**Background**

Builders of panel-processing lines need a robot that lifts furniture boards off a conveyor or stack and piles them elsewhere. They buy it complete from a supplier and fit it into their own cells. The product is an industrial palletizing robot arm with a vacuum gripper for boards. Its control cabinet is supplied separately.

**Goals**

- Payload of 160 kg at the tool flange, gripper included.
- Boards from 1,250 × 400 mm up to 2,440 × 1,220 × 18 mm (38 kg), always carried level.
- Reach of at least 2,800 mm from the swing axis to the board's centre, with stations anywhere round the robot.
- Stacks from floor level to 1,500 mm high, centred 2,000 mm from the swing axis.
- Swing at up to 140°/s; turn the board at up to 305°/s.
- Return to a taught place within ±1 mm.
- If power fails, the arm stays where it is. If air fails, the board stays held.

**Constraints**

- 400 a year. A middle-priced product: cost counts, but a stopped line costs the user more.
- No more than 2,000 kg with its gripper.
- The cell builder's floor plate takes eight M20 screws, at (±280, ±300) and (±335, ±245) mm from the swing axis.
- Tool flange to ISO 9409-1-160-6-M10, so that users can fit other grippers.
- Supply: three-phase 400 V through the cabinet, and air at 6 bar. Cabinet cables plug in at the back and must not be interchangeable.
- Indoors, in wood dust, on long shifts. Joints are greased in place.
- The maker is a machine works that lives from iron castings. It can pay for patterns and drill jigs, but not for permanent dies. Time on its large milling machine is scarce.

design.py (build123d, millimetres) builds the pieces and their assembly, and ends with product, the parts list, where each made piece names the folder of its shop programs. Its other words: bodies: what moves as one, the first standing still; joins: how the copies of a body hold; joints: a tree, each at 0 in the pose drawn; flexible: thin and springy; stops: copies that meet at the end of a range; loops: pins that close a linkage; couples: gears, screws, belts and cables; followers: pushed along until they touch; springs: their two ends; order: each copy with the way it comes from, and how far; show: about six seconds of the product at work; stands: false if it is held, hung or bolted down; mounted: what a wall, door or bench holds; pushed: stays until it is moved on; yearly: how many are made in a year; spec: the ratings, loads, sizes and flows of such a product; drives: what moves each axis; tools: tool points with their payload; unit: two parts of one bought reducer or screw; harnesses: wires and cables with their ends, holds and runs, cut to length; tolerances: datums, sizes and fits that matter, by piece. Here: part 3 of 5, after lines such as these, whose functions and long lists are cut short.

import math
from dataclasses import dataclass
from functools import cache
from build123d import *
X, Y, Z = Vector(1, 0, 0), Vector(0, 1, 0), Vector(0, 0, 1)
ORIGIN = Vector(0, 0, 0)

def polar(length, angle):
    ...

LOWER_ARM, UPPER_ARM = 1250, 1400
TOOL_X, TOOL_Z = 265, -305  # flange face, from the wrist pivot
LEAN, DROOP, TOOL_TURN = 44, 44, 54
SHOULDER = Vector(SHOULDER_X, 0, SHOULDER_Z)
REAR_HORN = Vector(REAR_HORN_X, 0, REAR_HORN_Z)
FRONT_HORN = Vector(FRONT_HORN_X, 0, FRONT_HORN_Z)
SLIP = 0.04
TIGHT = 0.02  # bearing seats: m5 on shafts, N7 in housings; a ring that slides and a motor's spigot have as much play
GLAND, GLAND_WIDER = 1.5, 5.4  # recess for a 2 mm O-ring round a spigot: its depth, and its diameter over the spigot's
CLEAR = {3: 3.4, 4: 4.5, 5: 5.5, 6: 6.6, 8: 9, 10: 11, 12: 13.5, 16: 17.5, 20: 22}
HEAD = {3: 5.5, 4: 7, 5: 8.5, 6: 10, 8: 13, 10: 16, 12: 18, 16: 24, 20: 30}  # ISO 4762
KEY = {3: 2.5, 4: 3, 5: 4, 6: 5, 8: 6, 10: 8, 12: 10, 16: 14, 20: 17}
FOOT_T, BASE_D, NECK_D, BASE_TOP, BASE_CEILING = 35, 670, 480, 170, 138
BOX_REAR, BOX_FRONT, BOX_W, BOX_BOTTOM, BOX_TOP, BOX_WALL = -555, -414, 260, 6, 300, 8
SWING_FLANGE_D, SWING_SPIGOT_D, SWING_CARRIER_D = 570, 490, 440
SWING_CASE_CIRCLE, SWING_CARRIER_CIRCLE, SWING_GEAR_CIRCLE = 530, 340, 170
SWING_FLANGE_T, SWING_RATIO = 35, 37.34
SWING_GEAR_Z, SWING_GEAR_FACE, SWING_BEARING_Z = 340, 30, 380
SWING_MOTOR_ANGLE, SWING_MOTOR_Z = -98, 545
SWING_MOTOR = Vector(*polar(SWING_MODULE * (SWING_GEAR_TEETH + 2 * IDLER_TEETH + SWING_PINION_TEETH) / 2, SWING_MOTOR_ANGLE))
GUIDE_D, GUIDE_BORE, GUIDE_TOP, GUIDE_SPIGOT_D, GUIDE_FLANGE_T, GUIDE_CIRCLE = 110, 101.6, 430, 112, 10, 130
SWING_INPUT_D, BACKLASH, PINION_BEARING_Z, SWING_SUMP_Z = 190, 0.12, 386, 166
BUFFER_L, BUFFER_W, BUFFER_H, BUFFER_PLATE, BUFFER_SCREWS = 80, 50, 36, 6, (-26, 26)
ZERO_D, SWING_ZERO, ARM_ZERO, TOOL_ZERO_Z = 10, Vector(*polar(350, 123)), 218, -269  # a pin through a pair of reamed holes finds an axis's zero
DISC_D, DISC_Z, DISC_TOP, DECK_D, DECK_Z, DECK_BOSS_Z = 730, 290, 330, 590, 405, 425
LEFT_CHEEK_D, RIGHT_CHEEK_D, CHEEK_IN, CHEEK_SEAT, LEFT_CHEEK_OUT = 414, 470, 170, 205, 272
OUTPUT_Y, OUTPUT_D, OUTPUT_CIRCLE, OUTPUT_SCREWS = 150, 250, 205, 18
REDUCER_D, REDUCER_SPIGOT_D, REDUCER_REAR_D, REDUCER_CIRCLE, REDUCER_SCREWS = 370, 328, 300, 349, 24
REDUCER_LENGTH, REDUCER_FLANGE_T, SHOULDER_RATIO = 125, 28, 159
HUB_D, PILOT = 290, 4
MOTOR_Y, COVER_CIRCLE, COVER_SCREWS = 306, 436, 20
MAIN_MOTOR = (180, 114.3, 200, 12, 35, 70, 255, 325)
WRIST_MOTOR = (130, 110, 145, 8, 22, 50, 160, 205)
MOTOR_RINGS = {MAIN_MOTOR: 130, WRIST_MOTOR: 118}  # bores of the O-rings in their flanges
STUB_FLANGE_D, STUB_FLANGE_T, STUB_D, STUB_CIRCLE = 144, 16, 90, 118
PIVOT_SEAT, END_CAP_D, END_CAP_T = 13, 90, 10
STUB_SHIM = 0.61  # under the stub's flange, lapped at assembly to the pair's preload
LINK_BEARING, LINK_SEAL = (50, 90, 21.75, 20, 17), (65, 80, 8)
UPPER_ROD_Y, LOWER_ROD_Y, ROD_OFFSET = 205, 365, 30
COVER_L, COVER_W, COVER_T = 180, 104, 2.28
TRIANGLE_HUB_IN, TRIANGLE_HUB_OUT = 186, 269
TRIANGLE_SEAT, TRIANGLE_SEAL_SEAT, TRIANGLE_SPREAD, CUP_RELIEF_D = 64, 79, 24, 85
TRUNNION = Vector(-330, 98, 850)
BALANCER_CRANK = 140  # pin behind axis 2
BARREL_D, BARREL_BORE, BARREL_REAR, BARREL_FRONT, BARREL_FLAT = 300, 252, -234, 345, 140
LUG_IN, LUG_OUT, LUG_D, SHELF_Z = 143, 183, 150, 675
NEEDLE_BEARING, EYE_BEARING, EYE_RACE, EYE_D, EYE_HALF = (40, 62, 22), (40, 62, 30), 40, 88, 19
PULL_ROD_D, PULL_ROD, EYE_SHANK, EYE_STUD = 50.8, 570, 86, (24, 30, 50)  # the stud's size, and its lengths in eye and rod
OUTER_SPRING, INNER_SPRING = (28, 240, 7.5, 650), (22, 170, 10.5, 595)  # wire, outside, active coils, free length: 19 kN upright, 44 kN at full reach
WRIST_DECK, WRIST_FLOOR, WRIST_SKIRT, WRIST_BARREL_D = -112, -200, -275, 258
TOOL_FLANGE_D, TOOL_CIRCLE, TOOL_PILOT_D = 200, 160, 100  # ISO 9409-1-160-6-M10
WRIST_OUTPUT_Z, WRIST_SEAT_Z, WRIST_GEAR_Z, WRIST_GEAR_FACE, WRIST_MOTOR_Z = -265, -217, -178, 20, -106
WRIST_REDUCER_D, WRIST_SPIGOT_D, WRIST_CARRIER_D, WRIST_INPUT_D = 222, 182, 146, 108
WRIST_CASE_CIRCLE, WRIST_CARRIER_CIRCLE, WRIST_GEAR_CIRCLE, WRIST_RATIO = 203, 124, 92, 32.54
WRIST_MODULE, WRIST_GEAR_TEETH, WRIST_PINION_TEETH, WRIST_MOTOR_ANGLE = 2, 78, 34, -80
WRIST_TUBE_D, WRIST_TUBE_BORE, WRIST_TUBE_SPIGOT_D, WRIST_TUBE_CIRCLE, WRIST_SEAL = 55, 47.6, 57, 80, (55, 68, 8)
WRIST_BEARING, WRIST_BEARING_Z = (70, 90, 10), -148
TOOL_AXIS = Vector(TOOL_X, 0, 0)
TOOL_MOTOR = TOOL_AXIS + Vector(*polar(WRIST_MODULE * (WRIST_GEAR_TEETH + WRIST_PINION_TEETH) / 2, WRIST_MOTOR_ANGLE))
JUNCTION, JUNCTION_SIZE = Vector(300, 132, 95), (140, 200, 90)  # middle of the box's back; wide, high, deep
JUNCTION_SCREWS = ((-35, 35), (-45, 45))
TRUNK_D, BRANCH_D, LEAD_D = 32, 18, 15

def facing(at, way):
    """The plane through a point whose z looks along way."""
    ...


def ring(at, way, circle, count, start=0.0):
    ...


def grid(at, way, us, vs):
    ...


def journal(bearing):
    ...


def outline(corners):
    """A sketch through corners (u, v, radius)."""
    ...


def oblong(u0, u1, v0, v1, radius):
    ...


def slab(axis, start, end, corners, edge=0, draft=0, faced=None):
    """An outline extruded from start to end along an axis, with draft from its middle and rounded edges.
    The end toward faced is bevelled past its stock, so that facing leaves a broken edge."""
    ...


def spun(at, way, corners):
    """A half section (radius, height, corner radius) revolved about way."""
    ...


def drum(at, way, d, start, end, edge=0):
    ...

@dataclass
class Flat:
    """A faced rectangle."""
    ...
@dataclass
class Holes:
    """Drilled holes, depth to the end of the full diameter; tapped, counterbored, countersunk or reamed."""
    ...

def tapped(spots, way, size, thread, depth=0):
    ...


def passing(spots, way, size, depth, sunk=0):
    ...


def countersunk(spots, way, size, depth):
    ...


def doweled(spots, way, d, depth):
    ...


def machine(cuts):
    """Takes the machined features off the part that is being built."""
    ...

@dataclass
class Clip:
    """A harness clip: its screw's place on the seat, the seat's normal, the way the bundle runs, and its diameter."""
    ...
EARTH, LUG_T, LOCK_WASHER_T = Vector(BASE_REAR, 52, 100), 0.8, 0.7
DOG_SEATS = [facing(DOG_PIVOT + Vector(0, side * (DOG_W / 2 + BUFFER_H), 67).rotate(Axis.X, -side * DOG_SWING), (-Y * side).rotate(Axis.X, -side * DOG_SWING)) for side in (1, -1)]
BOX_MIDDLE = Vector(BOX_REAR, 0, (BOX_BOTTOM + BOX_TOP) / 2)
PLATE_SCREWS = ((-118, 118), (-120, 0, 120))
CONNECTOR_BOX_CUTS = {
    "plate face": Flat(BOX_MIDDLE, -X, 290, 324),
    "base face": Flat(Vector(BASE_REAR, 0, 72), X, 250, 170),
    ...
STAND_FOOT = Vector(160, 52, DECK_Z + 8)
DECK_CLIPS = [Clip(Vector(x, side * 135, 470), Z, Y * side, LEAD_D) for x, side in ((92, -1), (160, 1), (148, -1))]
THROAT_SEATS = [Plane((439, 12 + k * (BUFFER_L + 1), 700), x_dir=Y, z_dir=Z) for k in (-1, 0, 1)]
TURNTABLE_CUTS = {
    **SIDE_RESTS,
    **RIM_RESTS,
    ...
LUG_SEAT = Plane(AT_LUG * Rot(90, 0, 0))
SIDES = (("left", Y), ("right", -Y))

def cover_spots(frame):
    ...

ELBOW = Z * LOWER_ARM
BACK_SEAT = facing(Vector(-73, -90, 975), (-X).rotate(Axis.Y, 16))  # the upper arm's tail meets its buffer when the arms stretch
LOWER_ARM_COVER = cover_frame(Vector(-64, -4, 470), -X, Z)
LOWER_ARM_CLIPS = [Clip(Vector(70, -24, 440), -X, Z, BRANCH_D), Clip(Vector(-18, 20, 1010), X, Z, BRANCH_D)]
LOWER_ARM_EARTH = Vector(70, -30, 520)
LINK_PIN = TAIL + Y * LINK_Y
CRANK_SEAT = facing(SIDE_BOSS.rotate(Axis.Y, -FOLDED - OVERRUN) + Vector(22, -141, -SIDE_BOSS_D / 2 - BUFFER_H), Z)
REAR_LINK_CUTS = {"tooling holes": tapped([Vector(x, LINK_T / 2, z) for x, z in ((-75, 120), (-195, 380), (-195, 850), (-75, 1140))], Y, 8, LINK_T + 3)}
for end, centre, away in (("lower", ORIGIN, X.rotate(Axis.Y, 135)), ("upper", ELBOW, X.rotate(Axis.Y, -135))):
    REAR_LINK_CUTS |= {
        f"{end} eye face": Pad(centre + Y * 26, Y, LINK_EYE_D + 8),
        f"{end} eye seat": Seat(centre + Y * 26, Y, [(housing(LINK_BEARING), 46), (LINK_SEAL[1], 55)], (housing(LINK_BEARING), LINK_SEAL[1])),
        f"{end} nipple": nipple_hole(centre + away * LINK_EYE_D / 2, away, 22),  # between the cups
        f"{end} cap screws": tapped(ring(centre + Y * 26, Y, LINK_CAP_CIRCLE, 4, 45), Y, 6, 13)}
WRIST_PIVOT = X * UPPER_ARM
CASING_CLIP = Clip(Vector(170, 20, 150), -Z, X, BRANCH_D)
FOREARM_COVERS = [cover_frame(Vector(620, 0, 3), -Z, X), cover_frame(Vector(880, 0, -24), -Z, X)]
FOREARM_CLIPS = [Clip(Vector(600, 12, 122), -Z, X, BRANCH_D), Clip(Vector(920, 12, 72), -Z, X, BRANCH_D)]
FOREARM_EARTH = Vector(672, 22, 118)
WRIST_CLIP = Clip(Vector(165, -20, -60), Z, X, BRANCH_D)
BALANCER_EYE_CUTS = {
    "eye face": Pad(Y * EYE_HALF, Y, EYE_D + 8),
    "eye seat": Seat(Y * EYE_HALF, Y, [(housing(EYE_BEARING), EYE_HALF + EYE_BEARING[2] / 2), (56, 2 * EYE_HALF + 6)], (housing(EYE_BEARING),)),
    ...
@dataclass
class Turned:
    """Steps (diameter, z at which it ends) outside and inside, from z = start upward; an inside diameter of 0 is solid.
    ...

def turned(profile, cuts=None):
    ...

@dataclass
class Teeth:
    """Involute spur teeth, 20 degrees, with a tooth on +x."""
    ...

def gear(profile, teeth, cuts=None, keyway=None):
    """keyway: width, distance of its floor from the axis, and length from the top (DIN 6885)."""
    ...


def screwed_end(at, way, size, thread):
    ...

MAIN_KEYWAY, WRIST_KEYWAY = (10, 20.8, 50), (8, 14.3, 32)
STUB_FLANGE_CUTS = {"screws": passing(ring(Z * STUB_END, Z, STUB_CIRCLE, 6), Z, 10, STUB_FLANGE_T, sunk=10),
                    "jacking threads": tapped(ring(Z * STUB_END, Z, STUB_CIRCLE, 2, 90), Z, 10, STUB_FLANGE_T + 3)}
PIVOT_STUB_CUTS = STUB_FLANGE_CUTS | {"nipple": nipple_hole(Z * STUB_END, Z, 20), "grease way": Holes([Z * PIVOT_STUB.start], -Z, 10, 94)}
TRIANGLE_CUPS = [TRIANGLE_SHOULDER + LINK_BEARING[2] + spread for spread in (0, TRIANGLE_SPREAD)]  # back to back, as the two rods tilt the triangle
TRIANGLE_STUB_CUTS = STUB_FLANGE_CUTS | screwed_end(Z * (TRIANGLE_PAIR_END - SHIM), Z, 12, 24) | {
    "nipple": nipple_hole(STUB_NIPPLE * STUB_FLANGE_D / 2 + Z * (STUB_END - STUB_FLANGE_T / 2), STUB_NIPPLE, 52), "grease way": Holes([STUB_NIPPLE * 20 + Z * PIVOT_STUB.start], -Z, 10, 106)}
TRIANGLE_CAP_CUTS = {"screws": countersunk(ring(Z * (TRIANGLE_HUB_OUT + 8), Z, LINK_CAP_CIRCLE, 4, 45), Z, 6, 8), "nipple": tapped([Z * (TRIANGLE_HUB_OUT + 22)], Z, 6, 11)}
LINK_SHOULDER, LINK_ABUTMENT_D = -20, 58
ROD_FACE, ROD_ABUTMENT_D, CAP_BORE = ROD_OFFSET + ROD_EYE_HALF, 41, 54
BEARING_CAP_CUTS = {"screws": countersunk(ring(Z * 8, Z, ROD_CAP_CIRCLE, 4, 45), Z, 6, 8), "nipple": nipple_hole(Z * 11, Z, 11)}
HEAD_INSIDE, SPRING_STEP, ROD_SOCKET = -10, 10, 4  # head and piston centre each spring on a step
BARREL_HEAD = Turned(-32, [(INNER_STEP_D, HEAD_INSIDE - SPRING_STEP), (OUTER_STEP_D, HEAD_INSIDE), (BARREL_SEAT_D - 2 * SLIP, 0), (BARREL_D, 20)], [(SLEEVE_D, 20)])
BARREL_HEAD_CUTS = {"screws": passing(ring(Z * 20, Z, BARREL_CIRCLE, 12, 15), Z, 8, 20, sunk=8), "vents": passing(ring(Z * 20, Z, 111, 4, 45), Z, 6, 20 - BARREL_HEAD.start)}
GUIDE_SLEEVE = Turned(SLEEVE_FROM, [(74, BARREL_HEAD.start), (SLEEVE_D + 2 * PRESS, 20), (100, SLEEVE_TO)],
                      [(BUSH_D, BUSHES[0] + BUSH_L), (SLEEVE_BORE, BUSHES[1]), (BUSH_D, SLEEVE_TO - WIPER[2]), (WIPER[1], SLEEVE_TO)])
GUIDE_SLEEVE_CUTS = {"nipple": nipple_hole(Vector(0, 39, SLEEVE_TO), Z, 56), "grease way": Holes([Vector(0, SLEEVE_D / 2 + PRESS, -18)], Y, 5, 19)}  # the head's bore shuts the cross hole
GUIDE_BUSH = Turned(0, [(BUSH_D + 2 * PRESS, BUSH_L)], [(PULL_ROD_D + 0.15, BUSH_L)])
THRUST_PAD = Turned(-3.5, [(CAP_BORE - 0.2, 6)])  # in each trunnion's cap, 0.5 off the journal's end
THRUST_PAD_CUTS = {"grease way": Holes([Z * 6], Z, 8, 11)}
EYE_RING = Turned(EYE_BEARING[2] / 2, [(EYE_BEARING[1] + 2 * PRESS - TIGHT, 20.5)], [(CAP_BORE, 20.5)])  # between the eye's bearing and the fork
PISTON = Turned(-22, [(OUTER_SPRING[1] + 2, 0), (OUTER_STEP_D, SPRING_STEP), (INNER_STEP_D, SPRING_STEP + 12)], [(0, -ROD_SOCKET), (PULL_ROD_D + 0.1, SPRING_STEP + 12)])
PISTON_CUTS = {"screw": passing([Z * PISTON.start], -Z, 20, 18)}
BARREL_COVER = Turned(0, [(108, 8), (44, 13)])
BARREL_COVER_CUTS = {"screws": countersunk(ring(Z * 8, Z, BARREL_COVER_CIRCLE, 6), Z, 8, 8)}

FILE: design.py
BALANCER_SHAFT = Turned(-108, [(NEEDLE_BEARING[0] - SLIP, 0), (74, 9)])
BALANCER_SHAFT_CUTS = {"screws": countersunk(ring(Z * 9, Z, 56, 3), Z, 6, 9)}

PULL_ROD_CUTS = {"piston end": tapped([ORIGIN], -Z, 20, 36), "eye end": tapped([Z * PULL_ROD], Z, EYE_STUD[0], EYE_STUD[2] + 5),
                 **{f"{side} spanner flat": Flat(way * 23 + Z * 56, way, 130, 52) for side, way in SIDES}}


def make_barrel_head():
    return turned(BARREL_HEAD, BARREL_HEAD_CUTS)


def make_guide_sleeve():
    return turned(GUIDE_SLEEVE, GUIDE_SLEEVE_CUTS)


def make_guide_bush():
    return turned(GUIDE_BUSH)


def make_thrust_pad():
    return turned(THRUST_PAD, THRUST_PAD_CUTS)


def make_eye_ring():
    return turned(EYE_RING)


def make_piston():
    return turned(PISTON, PISTON_CUTS)


def make_barrel_cover():
    return turned(BARREL_COVER, BARREL_COVER_CUTS)


def make_balancer_shaft():
    return turned(BALANCER_SHAFT, BALANCER_SHAFT_CUTS)


def make_pull_rod():
    with BuildPart() as rod:
        with BuildSketch():
            Circle(PULL_ROD_D / 2)
        extrude(amount=PULL_ROD)
        machine(PULL_ROD_CUTS)
    return rod.part


EYE_CENTRE = (Pos(SHOULDER) * Rot(0, LEAN, 0) * Pos(-BALANCER_CRANK, TRUNNION.Y, 0)).position
EYE_REACH = (EYE_CENTRE - TRUNNION).length
PISTON_FACE = EYE_REACH - EYE_SHANK - PULL_ROD + ROD_SOCKET
OUTER_FITTED = BARREL_FRONT + HEAD_INSIDE - PISTON_FACE
INNER_FITTED = OUTER_FITTED - 2 * SPRING_STEP


def coil_spring(size, fitted):
    """The room that the coils take."""
    wire, outside, *_ = size
    with BuildPart() as spring:
        with BuildSketch():
            Circle(outside / 2)
            Circle(outside / 2 - wire, mode=Mode.SUBTRACT)
        extrude(amount=fitted)
    return spring.part


def make_outer_spring():
    return coil_spring(OUTER_SPRING, OUTER_FITTED)


def make_inner_spring():
    return coil_spring(INNER_SPRING, INNER_FITTED)


# ---- Axis 4, about the tool axis
WRIST_GEAR_TOP, WRIST_SHAFT_END = WRIST_GEAR_Z + WRIST_GEAR_FACE, WRIST_MOTOR_Z - WRIST_MOTOR[5]
WRIST_GEAR = Turned(WRIST_GEAR_Z, [(WRIST_MODULE * (WRIST_GEAR_TEETH + 2), WRIST_GEAR_TOP), (75, WRIST_BEARING_Z), (journal(WRIST_BEARING), WRIST_BEARING_Z + 10)],
                    [(WRIST_INPUT_D, WRIST_GEAR_Z + 3), (WRIST_TUBE_D + 5, WRIST_BEARING_Z + 10)])
WRIST_GEAR_MESH = Teeth(WRIST_MODULE, WRIST_GEAR_TEETH, WRIST_GEAR_Z, WRIST_GEAR_TOP)
WRIST_GEAR_CUTS = {"screws": passing(ring(Z * WRIST_GEAR_TOP, Z, WRIST_GEAR_CIRCLE, 6), Z, 6, WRIST_GEAR_FACE, sunk=7)}
WRIST_PINION = Turned(WRIST_GEAR_Z - 2, [(WRIST_MODULE * (WRIST_PINION_TEETH + 2), WRIST_GEAR_TOP + 2), (42, WRIST_MOTOR_Z - 9)],
                      [(0, WRIST_SHAFT_END), (WRIST_MOTOR[4], WRIST_MOTOR_Z - 9)], grooves=[(WRIST_MOTOR[4], 31, WRIST_SHAFT_END + 4, 6)])  # the keyway's run-out
WRIST_PINION_MESH = Teeth(WRIST_MODULE, WRIST_PINION_TEETH, WRIST_GEAR_Z - 2, WRIST_GEAR_TOP + 2)
WRIST_PINION_CUTS = {"screw": passing([Z * WRIST_PINION.start], -Z, 8, 24, sunk=9)}
WRIST_TUBE_SEAT, WRIST_SUMP_Z, WRIST_TRACK, WRIST_TUBE_TOP = TOOL_Z + 14, TOOL_Z + 22, WRIST_BEARING_Z + 6, WRIST_DECK + 4
WRIST_TUBE = Turned(TOOL_Z + 8, [(94, WRIST_TUBE_SEAT), (WRIST_TUBE_SPIGOT_D - SLIP, WRIST_SUMP_Z), (WRIST_TUBE_D + 1.2, WRIST_TRACK), (WRIST_TUBE_D, WRIST_TUBE_TOP)], [(WRIST_TUBE_BORE, WRIST_TUBE_TOP)],
                    leads=[(WRIST_TUBE_TOP, 1.85)])
WRIST_TUBE_CUTS = {"screws": countersunk(ring(Z * WRIST_TUBE.start, -Z, WRIST_TUBE_CIRCLE, 4, 45), -Z, 5, 6)}
TOOL_FLANGE = Turned(TOOL_Z, [(TOOL_FLANGE_D, WRIST_OUTPUT_Z + 3)],
                     [(TOOL_PILOT_D, WRIST_TUBE.start), (95, WRIST_TUBE_SEAT), (WRIST_TUBE_SPIGOT_D + GLAND_WIDER, WRIST_TUBE_SEAT + GLAND), (WRIST_TUBE_SPIGOT_D, WRIST_SUMP_Z), (68, WRIST_OUTPUT_Z),
                      (WRIST_CARRIER_D, WRIST_OUTPUT_Z + 3)])
TOOL_FLANGE_CUTS = {"carrier screws": passing(ring(Z * TOOL_Z, -Z, WRIST_CARRIER_CIRCLE, 12, 15), -Z, 10, 40, sunk=16),
                    "tool screws": tapped(ring(Z * TOOL_Z, -Z, TOOL_CIRCLE, 6, 30), -Z, 10, 20),
                    "dowel": doweled(ring(Z * TOOL_Z, -Z, TOOL_CIRCLE, 1), -Z, 10, 14),
                    "tube screws": tapped(ring(Z * WRIST_TUBE_SEAT, -Z, WRIST_TUBE_CIRCLE, 4, 45), -Z, 5, 12),
                    "drain": tapped([Vector(-TOOL_FLANGE_D / 2, 0, WRIST_SUMP_Z + 1)], -X, 10, 12, 68),
                    "zero hole": doweled([Vector(TOOL_FLANGE_D / 2, 0, TOOL_ZERO_Z)], X, 6, 12)}


def make_wrist_gear():
    return gear(WRIST_GEAR, WRIST_GEAR_MESH, WRIST_GEAR_CUTS)


def make_wrist_pinion():
    return gear(WRIST_PINION, WRIST_PINION_MESH, WRIST_PINION_CUTS, WRIST_KEYWAY)


def make_wrist_tube():
    return turned(WRIST_TUBE, WRIST_TUBE_CUTS)


def make_tool_flange():
    return turned(TOOL_FLANGE, TOOL_FLANGE_CUTS)


# ================================================================ Sheet pieces and the battery board

def plate(corners, thick, holes=(), windows=()):
    """A flat blank on z = 0 with round holes (x, y, d) and windows."""
    with BuildPart() as part:
        with BuildSketch():
            add(outline(corners))
            for x, y, d in holes:
                with Locations((x, y)):
                    Circle(d / 2, mode=Mode.SUBTRACT)
            for window in windows:
                add(outline(window), mode=Mode.SUBTRACT)
        extrude(amount=thick)
    return part.part


def make_arm_cover():
    return plate(oblong(-COVER_L / 2, COVER_L / 2, -COVER_W / 2, COVER_W / 2, 12), COVER_T, [(spot.X, spot.Y, CLEAR[6]) for spot in cover_spots(Plane.XY)])


def make_stub_shim():
    with BuildPart() as shim:
        with BuildSketch():
            Circle(STUB_FLANGE_D / 2)
            Circle(STUB_D / 2 + 0.25, mode=Mode.SUBTRACT)
            with Locations(*[(spot.X, spot.Y) for holes in STUB_FLANGE_CUTS.values() for spot in holes.spots]):
                Circle(CLEAR[10] / 2, mode=Mode.SUBTRACT)
        extrude(amount=STUB_SHIM)
    return shim.part


# The connector plate as seen from behind, y upward
PLATE_T = 3.04
POWER_PORT, SIGNAL_PORT, USER_PORT, AIR_PORT = (0, -85), (0, -20), (-82, -75), (82, -75)
SOCKET_SPANS = {POWER_PORT: 103, SIGNAL_PORT: 83}  # between the screws of bulkhead housings 16B and 10B: neither takes the other's plug
EARTH_BAR_Y, EARTH_BAR_H, EARTH_BAR_FOOT, EARTH_STUDS, EARTH_PITCH = -122, 12, 3, (-58, 58), 13
BOARD_L, BOARD_W, BOARD_T, BOARD_HEIGHT, STANDOFF = 110, 70, 1.6, 80, 12
BOARD_HOLES = [(x, y) for x in (-50, 50) for y in (-30, 30)]
SIGNAL_PLUG, ENCODER_PLUGS, CELL_HOLDERS = (44, 0), [(x, -26) for x in (-33, -11, 11, 33)], [(-2, 23), (-2, 3)]
HATCH_L, HATCH_W, HATCH_SCREWS = 152, 104, [(x, y) for x in (-69, 69) for y in (-45, 45)]
CONNECTOR_PLATE_CUTS = {"cover screws": tapped([Vector(x, y + BOARD_HEIGHT, PLATE_T) for x, y in HATCH_SCREWS], Z, 3, PLATE_T + 1.5)}


def socket_screws(port):
    return [(side * SOCKET_SPANS[port] / 2, y) for side in (-1, 1) for y in (-16, 16)]


def connector_plate_blank():
    half = (BOX_TOP - BOX_BOTTOM) / 2
    holes = [(x, y, CLEAR[6]) for x in PLATE_SCREWS[0] for y in PLATE_SCREWS[1]] + [(*USER_PORT, 20.4), (*AIR_PORT, 16.4)]
    holes += [(u + x, v + y, CLEAR[4]) for u, v in SOCKET_SPANS for x, y in socket_screws((u, v))] + [(x, EARTH_BAR_Y, 6) for x in EARTH_STUDS]
    windows = [oblong(u - span / 2 + 8.5, u + span / 2 - 8.5, v - 18, v + 18, 3) for (u, v), span in SOCKET_SPANS.items()]
    windows += [oblong(-BOARD_L / 2 - 5, BOARD_L / 2 + 5, BOARD_HEIGHT - BOARD_W / 2 - 5, BOARD_HEIGHT + BOARD_W / 2 + 5, 3)]
    return plate(oblong(-BOX_W / 2, BOX_W / 2, -half, half, 18), PLATE_T, holes, windows)


def make_connector_plate():
    with BuildPart() as part:
        add(connector_plate_blank())
        machine(CONNECTOR_PLATE_CUTS)
    return part.part


def make_battery_cover():
    """It comes out with the board on it, so that the cells are changed while the controller stays plugged in."""
    return plate(oblong(-HATCH_L / 2, HATCH_L / 2, -HATCH_W / 2, HATCH_W / 2, 7), COVER_T, [(x, y, CLEAR[3]) for x, y in HATCH_SCREWS] + [(x, y, 4.2) for x, y in BOARD_HOLES])


def make_battery_board():
    pegs = [(x + side * 23.24, y - side * 6, 2.64) for x, y in CELL_HOLDERS for side in (1, -1)]
    return plate(oblong(-BOARD_L / 2, BOARD_L / 2, -BOARD_W / 2, BOARD_W / 2, 0), BOARD_T, [(x, y, 3.2) for x, y in BOARD_HOLES] + pegs)


# The trunk's wires lie loose from the trunk bracket's clip to the cable stand's, and take the twist of axis 1 as they rise along it.
# The stand holds them high up and in line with that rise, which leans forward at its top to pass the balancer's head.
# They are greased where they pass the guide tube and its edge sleeves.
# Past the stand's top clip the trunk bends down again, within the lower arm's cable slot, to a second clip, below which it branches
STAND_T, STAND_Y, STAND_HALF, STAND_TOE, TRUNK_LEAN = 6.35, 7, 36, 70, 15
STAND_ROOT = STAND_FOOT.Z + 2 * STAND_T
STAND_WEB = [(STAND_FOOT.X + STAND_HALF, STAND_ROOT, 0), (STAND_FOOT.X + STAND_HALF, 610, 12), (255, 640, 12), (232, 688, 12), (124, 807, 12), (74, 817, 12), (74, 785, 12),
             (STAND_FOOT.X - STAND_HALF, 690, 40), (STAND_FOOT.X - STAND_HALF, STAND_ROOT, 0)]
STAND_CLIPS = [Clip(Vector(110, STAND_Y, 793), -Y, Z.rotate(Axis.Y, TRUNK_LEAN), TRUNK_D), Clip(Vector(135, STAND_Y, 755), -Y, X.rotate(Axis.Y, 125), TRUNK_D),
               Clip(Vector(232, STAND_Y, 655), -Y, X.rotate(Axis.Y, -50), BRANCH_D)]
BASE_CLIP, TRUNK_BRACKET_HALF, TRUNK_BRACKET_END, TRUNK_BRACKET_TOE = Clip(Vector(-360, -27, 50), Z, X, TRUNK_D), 40, -348, 19
TRUNK_KNEE = Vector(BOX_FRONT + STAND_T, 0, BASE_CLIP.at.Z - 2 * STAND_T)
TRUNK_BRACKET_CUTS = {"clip thread": tapped([BASE_CLIP.at], Z, 6, STAND_T + 3), "screws": passing(CONNECTOR_BOX_CUTS["bracket screws"].spots, X, 6, STAND_T)}
CABLE_STAND_CUTS = {"clip threads": tapped([clip.at for clip in STAND_CLIPS], -Y, 6, STAND_T + 3)}


def make_cable_stand():
    knee = Vector(STAND_FOOT.X, STAND_Y + 2 * STAND_T, STAND_ROOT)
    foot = [(knee.X - STAND_HALF, knee.Y, 0), (knee.X + STAND_HALF, knee.Y, 0), (knee.X + STAND_HALF, STAND_TOE, 8), (knee.X - STAND_HALF, STAND_TOE, 8)]
    with BuildPart() as stand:
        add(slab("y", STAND_Y, STAND_Y + STAND_T, STAND_WEB))
        revolve(stand.faces().sort_by(Axis.Z)[0], Axis(knee, X), 90)
        add(Pos(Z * STAND_FOOT.Z) * plate(foot, STAND_T, [(spot.X, spot.Y, CLEAR[8]) for spot in TURNTABLE_CUTS["stand screws"].spots]))
        machine(CABLE_STAND_CUTS)
    return stand.part


def make_trunk_bracket():
    """It is clipped to the trunk outside, pushed into the base's tunnel, and screwed on from behind."""
    half = TRUNK_BRACKET_HALF
    with BuildPart() as bracket:
        add(slab("z", BASE_CLIP.at.Z - STAND_T, BASE_CLIP.at.Z, [(TRUNK_KNEE.X, -half, 0), (TRUNK_BRACKET_END, -half, 6), (TRUNK_BRACKET_END, half, 6), (TRUNK_KNEE.X, half, 0)]))
        revolve(bracket.faces().sort_by(Axis.X)[0], Axis(TRUNK_KNEE, -Y), 90)
        add(slab("x", BOX_FRONT - STAND_T, BOX_FRONT, [(-half, TRUNK_BRACKET_TOE, 6), (half, TRUNK_BRACKET_TOE, 6), (half, TRUNK_KNEE.Z, 0), (-half, TRUNK_KNEE.Z, 0)]))
        machine(TRUNK_BRACKET_CUTS)
    return bracket.part


# ================================================================ Gripper: a welded aluminium frame; origin on the flange, x along the board

TOP_L, TOP_W, TOP_T = 420, 340, 19.05
FRAME_L, FRAME_W, FRAME_TOP = 1700, 1270, -315
RAIL_H, SIDE_RAIL_W, CROSS_RAIL_W, RAIL_WALL = 38.1, 76.2, 50.8, 3
SIDE_RAIL_Y, END_RAIL_X, OUTER_RAIL_X, MID_RAIL_X = (FRAME_W - SIDE_RAIL_W) / 2, (FRAME_L - CROSS_RAIL_W) / 2, 520, 185
CROSS_RAIL_L = FRAME_W - 2 * SIDE_RAIL_W
RAIL_Z = FRAME_TOP - RAIL_H / 2
CORNER_CUP, CORNER_TIE, CORNER_T = (735, 530), (665, 505), 3.04
# The cups of a quarter, by zone. Each zone adds to those before it: boards from 1110 x 350, 1110 x 590, 1720 x 590 and 1720 x 1130
ZONES = [[(MID_RAIL_X, 140), (OUTER_RAIL_X, 140)], [(OUTER_RAIL_X, 260)], [(END_RAIL_X, 110)], [(MID_RAIL_X, 400), CORNER_CUP, (END_RAIL_X, 530), (END_RAIL_X, 420)]]
QUARTER_CUPS = [cup for zone in ZONES for cup in zone]
CUP_D, CUP_DROP = 70, 95
CUP_SLEEVE_D, CUP_SLEEVE_WALL = 22.225, 2.5  # carries the nut's force through the hollow rail
SKIRT_T, BRACE_T, SHELF_T = 4.76, 9.53, 6.35
SKIRT_HEAD, SKIRT_FOOT = Vector(0, TOP_W / 2, -10), Vector(0, CROSS_RAIL_L / 2 + 12, FRAME_TOP)
DUCT_W, DUCT_H, DUCT_FROM, DUCT_TO = 38.1, 50.8, 190, 600
DUCT_Y = FRAME_W / 2 - DUCT_W / 2 - 6
STAY_D, STAY_WALL = 15.875, 2
STAY_RUN, STAY_DROP, STAY_SPLAY, STAY_HEAD_Y = END_RAIL_X - (CROSS_RAIL_W + TOP_L) / 2, -RAIL_Z - TOP_T / 2, 300, 140
SHELF_DOWN, EJECTOR_SCREWS = 250, [(x, y) for x in (-156, 156) for y in (-30, 30)]  # the valve shelf lies across the front stays
COIL_D, COIL_TURNS, POST_D, POST_WALL, POST_H = 150, 2.5, 50.8, 2, 160  # the tool harness winds round a post
TRAY_CLIP = Clip(Vector(0, -122, SHELF_T), Z, X, LEAD_D)
TOP_PLATE_CUTS = {"screws": passing(ring(ORIGIN, Z, TOOL_CIRCLE, 6, 30), Z, 10, TOP_T), "dowel": doweled(ring(ORIGIN, Z, TOOL_CIRCLE, 1), Z, 10, 13)}
CROSS_RAIL_CUTS, OUTER_RAIL_CUTS, END_RAIL_CUTS = [
    {"cups": passing(spots, Z, 16, RAIL_H), "sleeves": Holes(spots, Z, 22.5, RAIL_WALL + 1)}
    for spots in ([Vector(side * y, 0, RAIL_H / 2) for x, y in QUARTER_CUPS if x == rail for side in (1, -1)] for rail in (MID_RAIL_X, OUTER_RAIL_X, END_RAIL_X))]
COIL_TRAY_CUTS = {"clip thread": tapped([TRAY_CLIP.at], Z, 6, SHELF_T + 3)}
VALVE_SHELF_CUTS = {"screws": tapped([Vector(x, y, SHELF_T) for x, y in EJECTOR_SCREWS], Z, 5, SHELF_T + 3)}


def top_plate_blank():
    return Pos(-Z * TOP_T) * plate(oblong(-TOP_L / 2, TOP_L / 2, -TOP_W / 2, TOP_W / 2, 6), TOP_T, [(0, 0, 70)])


def make_top_plate():
    with BuildPart() as top:
        add(top_plate_blank())
        machine(TOP_PLATE_CUTS)
    return top.part


def box_tube(length, wide, high, cuts=None):
    with BuildPart() as tube:
        with BuildSketch(Plane.YZ):
            Rectangle(wide, high)
            Rectangle(wide - 2 * RAIL_WALL, high - 2 * RAIL_WALL, mode=Mode.SUBTRACT)
        extrude(amount=length / 2, both=True)
        machine(cuts or {})
    return tube.part


def make_side_rail():
    return box_tube(FRAME_L, SIDE_RAIL_W, RAIL_H)


def make_end_rail():
    return box_tube(CROSS_RAIL_L, CROSS_RAIL_W, RAIL_H, END_RAIL_CUTS)


def make_cross_rail():
    return box_tube(CROSS_RAIL_L, CROSS_RAIL_W, RAIL_H, CROSS_RAIL_CUTS)


def make_outer_rail():
    return box_tube(CROSS_RAIL_L, CROSS_RAIL_W, RAIL_H, OUTER_RAIL_CUTS)


def make_corner_plate():
    x, y = END_RAIL_X - CROSS_RAIL_W / 2, CROSS_RAIL_L / 2
    return plate([(x, y, 0), (x - 200, y, 0), (x - 160, y - 75, 20), (x, y - 95, 0)], CORNER_T,
                 [(*CORNER_CUP, CLEAR[16])] + [(CORNER_TIE[0] + side * 12, CORNER_TIE[1], 7) for side in (1, -1)])


def make_hose_duct():
    return box_tube(DUCT_TO - DUCT_FROM, DUCT_W, DUCT_H)


def round_tube(d, wall, length):
    with BuildPart() as tube:
        with BuildSketch():
            Circle(d / 2)
            Circle(d / 2 - wall, mode=Mode.SUBTRACT)
        extrude(amount=length)
    return tube.part


def make_cup_sleeve():
    return round_tube(CUP_SLEEVE_D, CUP_SLEEVE_WALL, RAIL_H - RAIL_WALL)


def make_coil_post():
    return round_tube(POST_D, POST_WALL, POST_H)


def make_post_plug():
    bore = POST_D - 2 * POST_WALL
    return turned(Turned(-12, [(bore + 2 * TIGHT, 0), (POST_D, 3)], [(bore - 4, 0), (0, 3)]))


def make_side_plate():
    slope = (SKIRT_FOOT - SKIRT_HEAD).length
    return plate([(-195, 0, 3), (195, 0, 3), (250, slope, 3), (-250, slope, 3)], SKIRT_T)


def make_cross_brace():
    high = -FRAME_TOP - TOP_T
    right = [(62, 0, 0), (100, 0, 0), (24, high / 2, 30), (100, high, 0), (62, high, 0)]
    return plate([(0, high / 2 - 28, 10), *right, (0, high / 2 + 28, 10), *[(-x, y, r) for x, y, r in reversed(right)]], BRACE_T)


def coil_tray_blank():
    return plate(oblong(10 - MID_RAIL_X, MID_RAIL_X - 10, -135, 135, 40), SHELF_T)


def make_coil_tray():
    with BuildPart() as tray:
        add(coil_tray_blank())
        machine(COIL_TRAY_CUTS)
    return tray.part


def valve_shelf_blank():
    return plate(oblong(-290, 290, -45, 45, 6), SHELF_T)


def make_valve_shelf():
    with BuildPart() as shelf:
        add(valve_shelf_blank())
        machine(VALVE_SHELF_CUTS)
    return shelf.part


def stay_cut(splay):
    """Length and mitre of a stay between the top plate's end and an end rail."""
    return math.hypot(STAY_RUN, splay, STAY_DROP), math.degrees(math.atan2(math.hypot(splay, STAY_DROP), STAY_RUN))


def stay(splay):
    length, mitre = stay_cut(splay)
    with BuildPart() as tube:
        with BuildSketch(Plane.YZ.offset(-STAY_D)):
            Circle(STAY_D / 2)
            Circle(STAY_D / 2 - STAY_WALL, mode=Mode.SUBTRACT)
        extrude(amount=length + 2 * STAY_D)
        split(bisect_by=Plane(ORIGIN, z_dir=Vector(*polar(1, -mitre))))
        split(bisect_by=Plane(X * length, z_dir=-Vector(*polar(1, -mitre))))
    return tube.part


def make_middle_stay():
    return stay(0)


def make_corner_stay():
    return stay(STAY_SPLAY)


# ================================================================ Bought parts

def hexagon(across, start, end):
    return slab("z", start, end, [(*polar(across / math.sqrt(3), 60 * k), 0) for k in range(6)])


def sleeve(bore, outside, start, end):
    return spun(ORIGIN, Z, oblong(bore / 2, outside / 2, start, end, 0))


@cache
def cap_screw(size, length):
    """ISO 4762"""
    with BuildPart() as screw:
        revolve(Plane.XZ * outline([(0, -length, 0), (size * 0.42, -length, 0), (size / 2, size * 0.08 - length, 0), (size / 2, 0, 0), (HEAD[size] / 2, 0, 0),
                                    (HEAD[size] / 2, size * 0.9, 0), (HEAD[size] / 2 - size * 0.1, size, 0), (0, size, 0)]), Axis.Z)
        add(hexagon(KEY[size], size * 0.45, size), mode=Mode.SUBTRACT)
    return screw.part


@cache
def flat_screw(size, length):
    """ISO 10642"""
    with BuildPart() as screw:
        revolve(Plane.XZ * outline([(0, -length, 0), (size * 0.42, -length, 0), (size / 2, size * 0.08 - length, 0), (size / 2, -0.62 * size, 0), (1.12 * size, 0, 0), (0, 0, 0)]), Axis.Z)
        add(hexagon(round(size * 0.64), -size * 0.44, 0), mode=Mode.SUBTRACT)
    return screw.part


@cache
def nut(size, across, high):
    with BuildPart() as part:
        add(hexagon(across, 0, high))
        Hole(size / 2)
    return part.part


@cache
def dowel(d, length):
    """ISO 2338"""
    return turned(Turned(0, [(d, length)]))


def race(size, share):
    return (size[0] + (size[1] - size[0]) * share) / 2


def taper(size, z):
    return race(size, 0.52 + 0.3 * z / size[2])


@cache
def bearing_cone(size):
    """Inner ring and rollers of a tapered roller bearing whose cup has its back on z = 0."""
    bore, _, wide, cone, _ = size
    return spun(ORIGIN, Z, [(bore / 2, wide - cone, 1), (taper(size, wide - cone) - SLIP, wide - cone, 0), (taper(size, wide) - SLIP, wide, 0), (bore / 2, wide, 1)])


@cache
def bearing_cup(size):
    _, outside, _, _, cup = size
    return spun(ORIGIN, Z, [(taper(size, 0), 0, 0), (outside / 2, 0, 1), (outside / 2, cup, 0.5), (taper(size, cup), cup, 0)])


@cache
def end_cap():
    rim = END_CAP_D / 2
    return spun(ORIGIN, Z, [(0, 0, 0), (rim, 0, 1), (rim, END_CAP_T, 0), (rim - 2, END_CAP_T, 0), (rim - 2, 2, 0), (0, 2, 0)])


def raceway(size, balls, gap=0):
    """(radius, z) along the inner ring's track; balls run in a groove, which keeps the two rings together."""
    land, wide = race(size, 0.32) + gap, size[2]
    groove = [(land - deep * wide, share * wide + side * gap, 0) for deep, share, side in ((0, 0.3, 1), (0.1, 0.35, 1), (0.1, 0.65, -1), (0, 0.7, -1))]
    return [(land, 0, 0), *groove * balls, (land, wide, 0)]


@cache
def inner_ring(size, balls=True):
    return spun(ORIGIN, Z, [(size[0] / 2, 0, 1), *raceway(size, balls), (size[0] / 2, size[2], 1)])


@cache
def outer_ring(size, balls=True):
    """Outer ring of a ball or needle bearing, with its rolling elements."""
    return spun(ORIGIN, Z, [(size[1] / 2, 0, 1), (size[1] / 2, size[2], 1), *raceway(size, balls, 0.15)[::-1]])


@cache
def lip_seal(size):
    shaft, seat, wide = size[0] / 2, size[1] / 2, size[2]
    return spun(ORIGIN, Z, [(shaft + 0.8, 0, 0), (seat, 0, 0), (seat, wide, 0), (seat - 1.5, wide, 0), (seat - 1.5, 2, 0), (shaft + 2.2, 2, 0), (shaft + 1.6, wide - 1, 0), (shaft - 0.2, wide - 2, 0)])


@cache
def o_ring(bore, cord):
    with BuildPart() as part:
        Torus((bore + cord) / 2, cord / 2)
    return part.part


def gland_groove(d, z, cord):
    """The groove of an O-ring in a spigot of diameter d."""
    return sleeve(d - 1.6 * cord, d + 2, z - 0.7 * cord, z + 0.7 * cord)


def face_groove(bore, cord):
    """The groove of an O-ring in the face z = 0."""
    return sleeve(bore - 0.8 * cord, bore + 2 * cord, -1, 0.8 * cord)


def grooved(profile, cuts, bore):
    with BuildPart() as part:
        add(turned(profile, cuts))
        add(face_groove(bore, 3), mode=Mode.SUBTRACT)
    return part.part


def motor_sockets(size):
    """Mouths of a motor's power and encoder sockets, which look along its y."""
    return Vector(0, size[0] / 2 + 14, 32 - size[6]), Vector(0, size[0] * 0.36 + 14, 22 - size[7])


@cache
def motor(size):
    """AC servomotor with brake and absolute encoder; flange face on z = 0."""
    square, spigot, circle, screw, shaft, _, body, whole = size
    half, notch = square / 2 - 2, circle * 0.354 - screw * 1.3
    quarter = [(half, -notch + 6, 4), (half, notch - 6, 4), (notch, notch, 8)]
    cross = [(*tuple(Vector(u, v).rotate(Axis.Z, 90 * k))[:2], r) for k in range(4) for u, v, r in quarter]
    with BuildPart() as case:
        add(slab("z", -1.5 * screw, 0, oblong(-square / 2, square / 2, -square / 2, square / 2, 14)))
        add(Rot(180, 0, 0) * face_groove(MOTOR_RINGS[size], 2), mode=Mode.SUBTRACT)
        add(drum(ORIGIN, Z, spigot - TIGHT, 0, 4))
        add(slab("z", 68 - body, -1.5 * screw, cross))
        add(drum(ORIGIN, Z, square * 0.82, 60 - body, 70 - body))
        add(slab("z", -body, 65 - body, cross, edge=2))
        add(drum(ORIGIN, Z, square * 0.72, -whole, 10 - body, 10))
        for mouth, d in zip(motor_sockets(size), (square * 0.22, 20)):
            add(drum(mouth, Y, d, -26, 0))
        machine({"screws": passing(ring(ORIGIN, Z, circle, 4, 45), Z, screw, 1.5 * screw)})
        add(drum(ORIGIN, Z, shaft + 5.4, 20 - body, 5), mode=Mode.SUBTRACT)
    return case.part


@cache
def motor_shaft(size, keyway):
    screw, shaft, long, body = size[3:7]
    wide, floor, key = keyway
    with BuildPart() as rotor:
        revolve(Turned(21 - body, [(shaft + 5, 5), (shaft, long)]).section(), Axis.Z)
        add(slab("x", 0, floor - 0.3, oblong(-wide / 2, wide / 2, 12, key + 7, wide / 2 - 0.1)))
        machine(screwed_end(Z * long, Z, screw, 2.5 * screw))
    return rotor.part


CARRIER_RING, OUTPUT_RING, FLANGE_RING = 200, 230, 85  # bores of the O-rings in the faces of the swing reducer's fixed carrier and of the other reducers' outputs
SWING_SEAT = DISC_Z - BASE_TOP
SWING_CASE_HOLES = passing(ring(Z * (SWING_SEAT - SWING_FLANGE_T), -Z, SWING_CASE_CIRCLE, 24, 7.5), -Z, 12, SWING_FLANGE_T)
SWING_CARRIER_HOLES = tapped(ring(ORIGIN, -Z, SWING_CARRIER_CIRCLE, 18), -Z, 16, 32)
SWING_INPUT_HOLES = tapped(ring(Z * (SWING_GEAR_Z + PILOT - BASE_TOP), Z, SWING_GEAR_CIRCLE, 6), Z, 8, 16)


def make_swing_reducer_case():
    with BuildPart() as case:
        revolve(Turned(10, [(SWING_SPIGOT_D, SWING_SEAT - SWING_FLANGE_T), (SWING_FLANGE_D, SWING_SEAT), (SWING_SPIGOT_D - SLIP, SWING_SEAT + 23)], [(400.5, SWING_SEAT + 23)]).section(), Axis.Z)
        add(gland_groove(SWING_SPIGOT_D, SWING_SEAT + 12, 3), mode=Mode.SUBTRACT)
        machine({"screws": SWING_CASE_HOLES})
    return case.part


def make_swing_reducer_carrier():
    return grooved(Turned(0, [(SWING_CARRIER_D - SLIP, 9.8), (400, 143.2), (420, 147)], [(149, 147)]), {"screws": SWING_CARRIER_HOLES}, CARRIER_RING)


def make_swing_reducer_input():
    top = SWING_INPUT_HOLES.spots[0].Z
    return turned(Turned(70, [(148, 149), (SWING_INPUT_D - SLIP, top)], [(GUIDE_D + 8, top)]), {"screws": SWING_INPUT_HOLES})


REDUCER_SEAT = CHEEK_SEAT - OUTPUT_Y
REDUCER_CASE_HOLES = passing(ring(Z * (REDUCER_SEAT + REDUCER_FLANGE_T), Z, REDUCER_CIRCLE, REDUCER_SCREWS, 7.5), Z, 12, REDUCER_FLANGE_T)
REDUCER_OUTPUT_HOLES = passing(ring(Z * REDUCER_LENGTH, Z, OUTPUT_CIRCLE, OUTPUT_SCREWS, 10), Z, 12, REDUCER_LENGTH, sunk=15)


def make_shoulder_reducer_case():
    back = REDUCER_SEAT + REDUCER_FLANGE_T
    with BuildPart() as case:
        revolve(Turned(20, [(REDUCER_SPIGOT_D - SLIP, REDUCER_SEAT), (REDUCER_D - SLIP, back), (REDUCER_REAR_D - TIGHT, back + 30)], [(OUTPUT_D + 0.5, back + 15), (270, back + 30)]).section(), Axis.Z)
        add(gland_groove(REDUCER_REAR_D, back + 23, 3), mode=Mode.SUBTRACT)
        machine({"screws": REDUCER_CASE_HOLES})
    return case.part


def make_shoulder_reducer_output():
    return grooved(Turned(0, [(OUTPUT_D - SLIP, 12), (266, 19.8), (OUTPUT_D, 98.2), (266, REDUCER_LENGTH)], [(56, REDUCER_LENGTH)]), {"screws": REDUCER_OUTPUT_HOLES}, OUTPUT_RING)


def make_shoulder_input_gear():
    """The reducer's own sun gear, keyed on the motor's shaft."""
    top = MOTOR_Y - OUTPUT_Y - 10
    return gear(Turned(14, [(40, 46), (30, 62), (54, top)], [(CLEAR[12], top + 10 - MAIN_MOTOR[5]), (MAIN_MOTOR[4], top)]), Teeth(2, 18, 14, 46), keyway=MAIN_KEYWAY)


WRIST_SEAT = WRIST_SEAT_Z - WRIST_OUTPUT_Z
WRIST_CASE_HOLES = passing(ring(Z * (WRIST_SEAT - 22), -Z, WRIST_CASE_CIRCLE, 8), -Z, 10, 22)
WRIST_OUTPUT_HOLES = tapped(ring(ORIGIN, -Z, WRIST_CARRIER_CIRCLE, 12, 15), -Z, 10, 20)
WRIST_INPUT_HOLES = tapped(ring(Z * (WRIST_GEAR_Z + 3 - WRIST_OUTPUT_Z), Z, WRIST_GEAR_CIRCLE, 6), Z, 6, 14)


def make_wrist_reducer_case():
    with BuildPart() as case:
        revolve(Turned(6, [(WRIST_SPIGOT_D, WRIST_SEAT - 22), (WRIST_REDUCER_D, WRIST_SEAT), (WRIST_SPIGOT_D - SLIP, 74)], [(WRIST_CARRIER_D + 0.5, 74)]).section(), Axis.Z)
        add(gland_groove(WRIST_SPIGOT_D, WRIST_SEAT + 12, 3), mode=Mode.SUBTRACT)
        machine({"screws": WRIST_CASE_HOLES})
    return case.part


def make_wrist_reducer_output():
    return grooved(Turned(0, [(WRIST_CARRIER_D - SLIP, 3.5), (156, 5.8), (WRIST_CARRIER_D, 74.2), (156, 75.7)], [(67, 75.7)]), {"screws": WRIST_OUTPUT_HOLES}, FLANGE_RING)


def make_wrist_reducer_input():
    top = WRIST_INPUT_HOLES.spots[0].Z
    return turned(Turned(30, [(66, 76), (WRIST_INPUT_D - SLIP, top)], [(WRIST_TUBE_D + 3, top)]), {"screws": WRIST_INPUT_HOLES})


JUNCTION_HOLES = tapped(grid(-Y * 20, -Z, *JUNCTION_SCREWS), -Z, 6, 15)
JUNCTION_CLIP = Clip(Vector(-52, 20, JUNCTION_SIZE[2]), Z, -Y, LEAD_D)  # over the hollow wrist
JUNCTION_CLIP_HOLE = tapped([JUNCTION_CLIP.at], Z, 6, 11)


def make_junction_box():
    wide, high, deep = JUNCTION_SIZE
    with BuildPart() as box:
        add(slab("z", 0, deep - 14, oblong(1 - wide / 2, wide / 2 - 1, 1 - high / 2, high / 2 - 1, 6)))
        add(slab("z", deep - 16, deep, oblong(-wide / 2, wide / 2, -high / 2, high / 2, 7), edge=2))
        machine({"screws": JUNCTION_HOLES, "clip": JUNCTION_CLIP_HOLE})
    return box.part


def base_socket(port):
    half = SOCKET_SPANS[port] / 2
    with BuildPart() as socket:
        add(plate(oblong(-half - 5, half + 5, -21.7, 21.7, 4), 5, [(x, y, CLEAR[4]) for x, y in socket_screws(port)]))
        add(slab("z", 5, 29, oblong(5.5 - half, half - 5.5, -21.5, 21.5, 5)))
        add(slab("z", -14, 0, oblong(9.5 - half, half - 9.5, -17, 17, 3)))
        add(slab("z", 14, 29, oblong(9.5 - half, half - 9.5, -17.5, 17.5, 3)), mode=Mode.SUBTRACT)
    return socket.part


def make_earth_bar():
    with BuildPart() as bar:
        add(plate(oblong(-66, 66, -6, 6, 2), EARTH_BAR_FOOT, [(x, 0, CLEAR[6]) for x in EARTH_STUDS]))
        add(slab("z", EARTH_BAR_FOOT, EARTH_BAR_H, oblong(-47, 47, -6, 6, 0)))
    return bar.part

def edge_sleeve(bore):
    """Its collar lies on a tube's end, z = 0."""
    r = bore / 2
    return spun(ORIGIN, Z, [(r - 3, -12, 1), (r + 0.2, -12, 1), (r + 0.2, 0, 0), (r + 2.5, 0, 0), (r + 2.5, 4, 1), (r - 3, 4, 3)])


def make_pinion_circlip():
    with BuildPart() as clip:
        add(sleeve(52, 62, 0, 2))
        add(slab("z", -1, 3, oblong(0, 40, -2, 2, 0)), mode=Mode.SUBTRACT)
    return clip.part


def bulkhead(size, across, bore):
    with BuildPart() as part:
        add(hexagon(across, 0, 6))
        add(drum(ORIGIN, Z, size, -18, 22))
        add(drum(ORIGIN, Z, bore, 8, 22), mode=Mode.SUBTRACT)
    return part.part


@cache
def harness_clip(bundle):
    """DIN 3016 clip with a rubber lining; its screw is on z, and the bundle runs along x."""
    eye = Vector(0, bundle / 2 + 11, bundle / 2 + 3)
    with BuildPart() as clip:
        add(plate([(-7.5, -8, 4), (7.5, -8, 4), (7.5, eye.Y, 0), (-7.5, eye.Y, 0)], 2.5, [(0, 0, CLEAR[6])]))
        add(spun(eye, X, oblong(bundle / 2, bundle / 2 + 2.8, -9, 9, 1)))
    return clip.part


def grease_nipple(size, across, thread):
    """DIN 71412 A"""
    with BuildPart() as nipple:
        add(hexagon(across, 0, 3))
        revolve(Plane.XZ * outline([(0, -thread, 0), (size / 2, -thread, 0), (size / 2, 1, 0), (2.2, 5, 0), (3.3, 7.5, 1), (2, 10, 0), (0, 10, 0)]), Axis.Z)
    return nipple.part


def screw_plug(size, long):
    """DIN 906"""
    with BuildPart() as part:
        add(turned(Turned(-long, [(size, 0)])))
        add(hexagon(size / 2, -long / 2, 0), mode=Mode.SUBTRACT)
    return part.part


def make_buffer():
    with BuildPart() as buffer:
        add(plate(oblong(-BUFFER_L / 2, BUFFER_L / 2, -BUFFER_W / 2, BUFFER_W / 2, 5), BUFFER_H - BUFFER_PLATE, [(x, 0, HEAD[8] + 2) for x in BUFFER_SCREWS]))
        fillet(buffer.faces().sort_by(Axis.Z)[-1].outer_wire().edges(), 2)
    return buffer.part


def make_buffer_plate():
    return plate(oblong(-BUFFER_L / 2, BUFFER_L / 2, -BUFFER_W / 2, BUFFER_W / 2, 5), BUFFER_PLATE, [(x, 0, CLEAR[8]) for x in BUFFER_SCREWS])


def make_rail_plug():
    wide, high = SIDE_RAIL_W / 2, RAIL_H / 2
    with BuildPart() as part:
        add(slab("z", 0, 3, oblong(-wide, wide, -high, high, 1)))
        for wall, mode in ((RAIL_WALL - TIGHT, Mode.ADD), (RAIL_WALL + 2, Mode.SUBTRACT)):
            add(slab("z", -12, 0, oblong(wall - wide, wide - wall, wall - high, high - wall, 2)), mode=mode)
    return part.part


def make_suction_cup():
    """A bellows cup on a sprung stem; its collar bears on z = 0."""
    with BuildPart() as cup:
        revolve(Plane.XZ * outline([(0, RAIL_H + 36, 0), (5, RAIL_H + 36, 0), (5, RAIL_H + 18, 0), (8, RAIL_H + 18, 0), (8, -14, 0), (6, -14, 0), (6, -52, 0), (14, -52, 0), (14, -62, 0),
                                    (CUP_D / 2 - 5, -72, 2), (20, -81, 2), (CUP_D / 2, -CUP_DROP, 0), (CUP_D / 2 - 3, -CUP_DROP, 0), (12, -85, 0), (0, -85, 0)]), Axis.Z)
        add(hexagon(24, -8, 0))
    return cup.part


def make_ejector_block():
    with BuildPart() as block:
        add(plate(oblong(-165, 165, -40, 40, 4), 10, [(x, y, CLEAR[5]) for x, y in EJECTOR_SCREWS]))
        add(slab("z", 10, 40, oblong(-146, 146, -40, 40, 3)))
        for x in (-105, -35, 35, 105):
            add(slab("z", 35, 62, oblong(x - 31, x + 31, -30, 36, 4), edge=2))
    return block.part



TURN_OVER = Rot(180, 0, 0)
AT_LOWER = Pos(SHOULDER) * Rot(0, LEAN, 0)
AT_CRANK = Pos(SHOULDER) * Rot(0, DROOP, 0)
AT_ELBOW = Pos((AT_LOWER * Pos(ELBOW)).position)
AT_UPPER = AT_ELBOW * Rot(0, DROOP, 0)
AT_WRIST = Pos((AT_UPPER * Pos(WRIST_PIVOT)).position)
AT_TOOL = AT_WRIST * Pos(TOOL_AXIS)
AT_FLANGE = AT_TOOL * Rot(0, 0, TOOL_TURN)
AT_GRIPPER = AT_FLANGE * Pos(Z * TOOL_Z)
AT_LINK = Pos((AT_CRANK * Pos(LINK_PIN)).position) * Rot(0, LEAN, 0)
AT_LOWER_ROD = Pos(SHOULDER + REAR_HORN + Y * LOWER_ROD_Y) * Rot(0, LEAN - 90, 0)
AT_UPPER_ROD = AT_ELBOW * Pos(FRONT_HORN + Y * UPPER_ROD_Y) * Rot(0, DROOP, 0)
AT_BARREL = Pos(TRUNNION) * Rot(0, -math.degrees(math.asin((EYE_CENTRE - TRUNNION).Z / EYE_REACH)), 0)
AT_PLATE = Plane(BOX_MIDDLE, x_dir=-Y, z_dir=-X).location
AT_HATCH = AT_PLATE * Pos(0, BOARD_HEIGHT, PLATE_T)
AT_BOARD = AT_HATCH * Pos(Z * (COVER_T - STANDOFF)) * Rot(0, 180, 0)
AT_TRAY = AT_GRIPPER * Pos(Z * FRAME_TOP)
AT_SHELF = AT_GRIPPER * Pos(TOP_L / 2, 0, -TOP_T / 2) * Rot(0, math.degrees(math.atan2(STAY_DROP, STAY_RUN)), 0) * Pos(SHELF_DOWN, 0, STAY_D / 2) * Rot(0, 0, 90)
AT_EARTH_BAR = AT_PLATE * Pos(0, EARTH_BAR_Y) * TURN_OVER


def out(at, way):
    return facing(at, way).location


def along_barrel(x):
    return AT_BARREL * out(X * x, X)


def screws(places, holes, above=0):
    return [place * spot for place in places for spot in holes.places(above)]


def pair(places, start, size):
    """Two tapered bearings face to face."""
    return [place * half for place in places for half in (Pos(Z * start), Pos(Z * (start + 2 * size[2])) * TURN_OVER)]


def stay_place(end, side):
    run = Vector(end * STAY_RUN, side * STAY_SPLAY, -STAY_DROP)
    return AT_GRIPPER * Plane((end * TOP_L / 2, side * STAY_HEAD_Y, -TOP_T / 2), x_dir=run, z_dir=(X * end).cross(run)).location


SHOULDERS = [out(SHOULDER + way * OUTPUT_Y, way) for way in (Y, -Y)]
OUTPUTS = [AT_LOWER * out(Y * OUTPUT_Y, Y), AT_CRANK * out(-Y * OUTPUT_Y, -Y)]
CHEEKS = [out(SHOULDER + way * CHEEK_SEAT, way) for way in (Y, -Y)]
AT_SWING_GEAR = Rot(0, 0, SWING_MOTOR_ANGLE)
AT_SWING_PINION = Pos(SWING_MOTOR) * AT_SWING_GEAR
MOTORS = [out(SWING_MOTOR + Z * SWING_MOTOR_Z, -Z), out(SHOULDER + Y * MOTOR_Y, -Y) * Rot(0, 0, 180), out(SHOULDER - Y * MOTOR_Y, Y)]
ROTORS = [AT_SWING_PINION * out(Z * SWING_MOTOR_Z, -Z), out(SHOULDER + Y * MOTOR_Y, -Y), MOTORS[2]]
AT_WRIST_GEAR = AT_TOOL * Rot(0, 0, WRIST_MOTOR_ANGLE)
AT_WRIST_PINION = AT_WRIST * Pos(TOOL_MOTOR) * Rot(0, 0, WRIST_MOTOR_ANGLE + 180 / WRIST_PINION_TEETH)
AT_WRIST_MOTOR = AT_WRIST * out(TOOL_MOTOR + Z * WRIST_MOTOR_Z, -Z) * Rot(0, 0, 90)
PIVOTS = [AT_LOWER * out(ELBOW, -Y), AT_WRIST * out(ORIGIN, -Y), AT_WRIST * out(ORIGIN, Y), AT_LOWER * out(ELBOW, Y)]
AT_TRIANGLE_HUB = AT_ELBOW * out(ORIGIN, Y)
LINK_EYES = [AT_LINK * out(centre, Y) for centre in (ORIGIN, ELBOW)]
LINK_FORKS = [link * out(LINK_PIN, Y) for link in (AT_CRANK, AT_UPPER)]
ROD_ENDS = [rod * out(X * x - way * ROD_OFFSET, way) for rod, length in ((AT_LOWER_ROD, LOWER_ARM), (AT_UPPER_ROD, UPPER_ARM)) for x, way in ((0, -Y), (length, Y))]
TRUNNIONS = [out(TRUNNION + way * LUG_OUT, way) for way in (Y, -Y)]
CAPS = [end * Pos(Z * ROD_FACE) for end in ROD_ENDS] + TRUNNIONS
NEEDLES = [place * Pos(Z * -27) for place in TRUNNIONS]
AT_EYE = AT_BARREL * out(X * EYE_REACH, Y)
LINK_PAIRS = pair(LINK_EYES, LINK_SHOULDER, LINK_BEARING) + [AT_TRIANGLE_HUB * Pos(Z * TRIANGLE_CUPS[0]) * TURN_OVER, AT_TRIANGLE_HUB * Pos(Z * TRIANGLE_CUPS[1])]
# The linkage's seals have their lips outward: they keep dirt out and let old grease go
LINK_SEALS = [eye * side for eye in LINK_EYES for side in (Pos(Z * -21) * TURN_OVER, Pos(Z * 25))] + [AT_TRIANGLE_HUB * Pos(Z * (TRIANGLE_HUB_OUT - TRIANGLE_SEAL_SEAT + LINK_SEAL[2])) * TURN_OVER]
PIVOT_NIPPLES = [spot for places, holes in ((PIVOTS[:3], PIVOT_STUB_CUTS["nipple"]), (PIVOTS[3:], TRIANGLE_STUB_CUTS["nipple"]), ([AT_TRIANGLE_HUB], TRIANGLE_CAP_CUTS["nipple"]),
                                            (CAPS, BEARING_CAP_CUTS["nipple"]), ([AT_LINK], REAR_LINK_CUTS["lower nipple"]), ([AT_LINK], REAR_LINK_CUTS["upper nipple"]),
                                            ([AT_BARREL * Pos(X * EYE_REACH)], BALANCER_EYE_CUTS["nipple"]), ([along_barrel(BARREL_FRONT)], GUIDE_SLEEVE_CUTS["nipple"]))
                 for spot in screws(places, holes)]
BUFFERS = [*[seat.location for seat in THROAT_SEATS], CHEEKS[1] * LUG_SEAT.location, AT_CRANK * CRANK_SEAT.location, AT_LOWER * BACK_SEAT.location, *[seat.location for seat in DOG_SEATS]]
COVERS = [AT_LOWER * LOWER_ARM_COVER.location] + [AT_UPPER * frame.location for frame in FOREARM_COVERS]
STILL = Location()
IN_GROOVE, IN_MOTOR_GROOVE = Pos(Z * 1.2), Pos(Z * -0.8)
EARTHS = [out(EARTH, -X), AT_LOWER * out(LOWER_ARM_EARTH, -X), AT_UPPER * out(FOREARM_EARTH, -Z)]
BAR_FEET = [AT_EARTH_BAR * Pos(x, 0, EARTH_BAR_FOOT) for x in EARTH_STUDS]
TRUNK_CLIPS = [(STILL, clip) for clip in (BASE_CLIP, *STAND_CLIPS[:2])]
BRANCH_CLIPS = [(STILL, STAND_CLIPS[2]), *[(AT_LOWER, clip) for clip in LOWER_ARM_CLIPS], *[(AT_UPPER, clip) for clip in (CASING_CLIP, *FOREARM_CLIPS)], (AT_WRIST, WRIST_CLIP)]
LEAD_CLIPS = [(STILL, clip) for clip in DECK_CLIPS] + [(AT_WRIST * out(JUNCTION, -Y), JUNCTION_CLIP), (AT_TRAY, TRAY_CLIP)]
CLIPS = TRUNK_CLIPS + BRANCH_CLIPS + LEAD_CLIPS
SOCKETS = [AT_PLATE * Pos(*port, PLATE_T) for port in SOCKET_SPANS]
SOCKET_SCREWS = [socket * Pos(x, y) for socket, port in zip(SOCKETS, SOCKET_SPANS) for x, y in socket_screws(port)]
CUP_SPOTS = [(end * x, side * y) for side in (1, -1) for end in (1, -1) for x, y in QUARTER_CUPS]
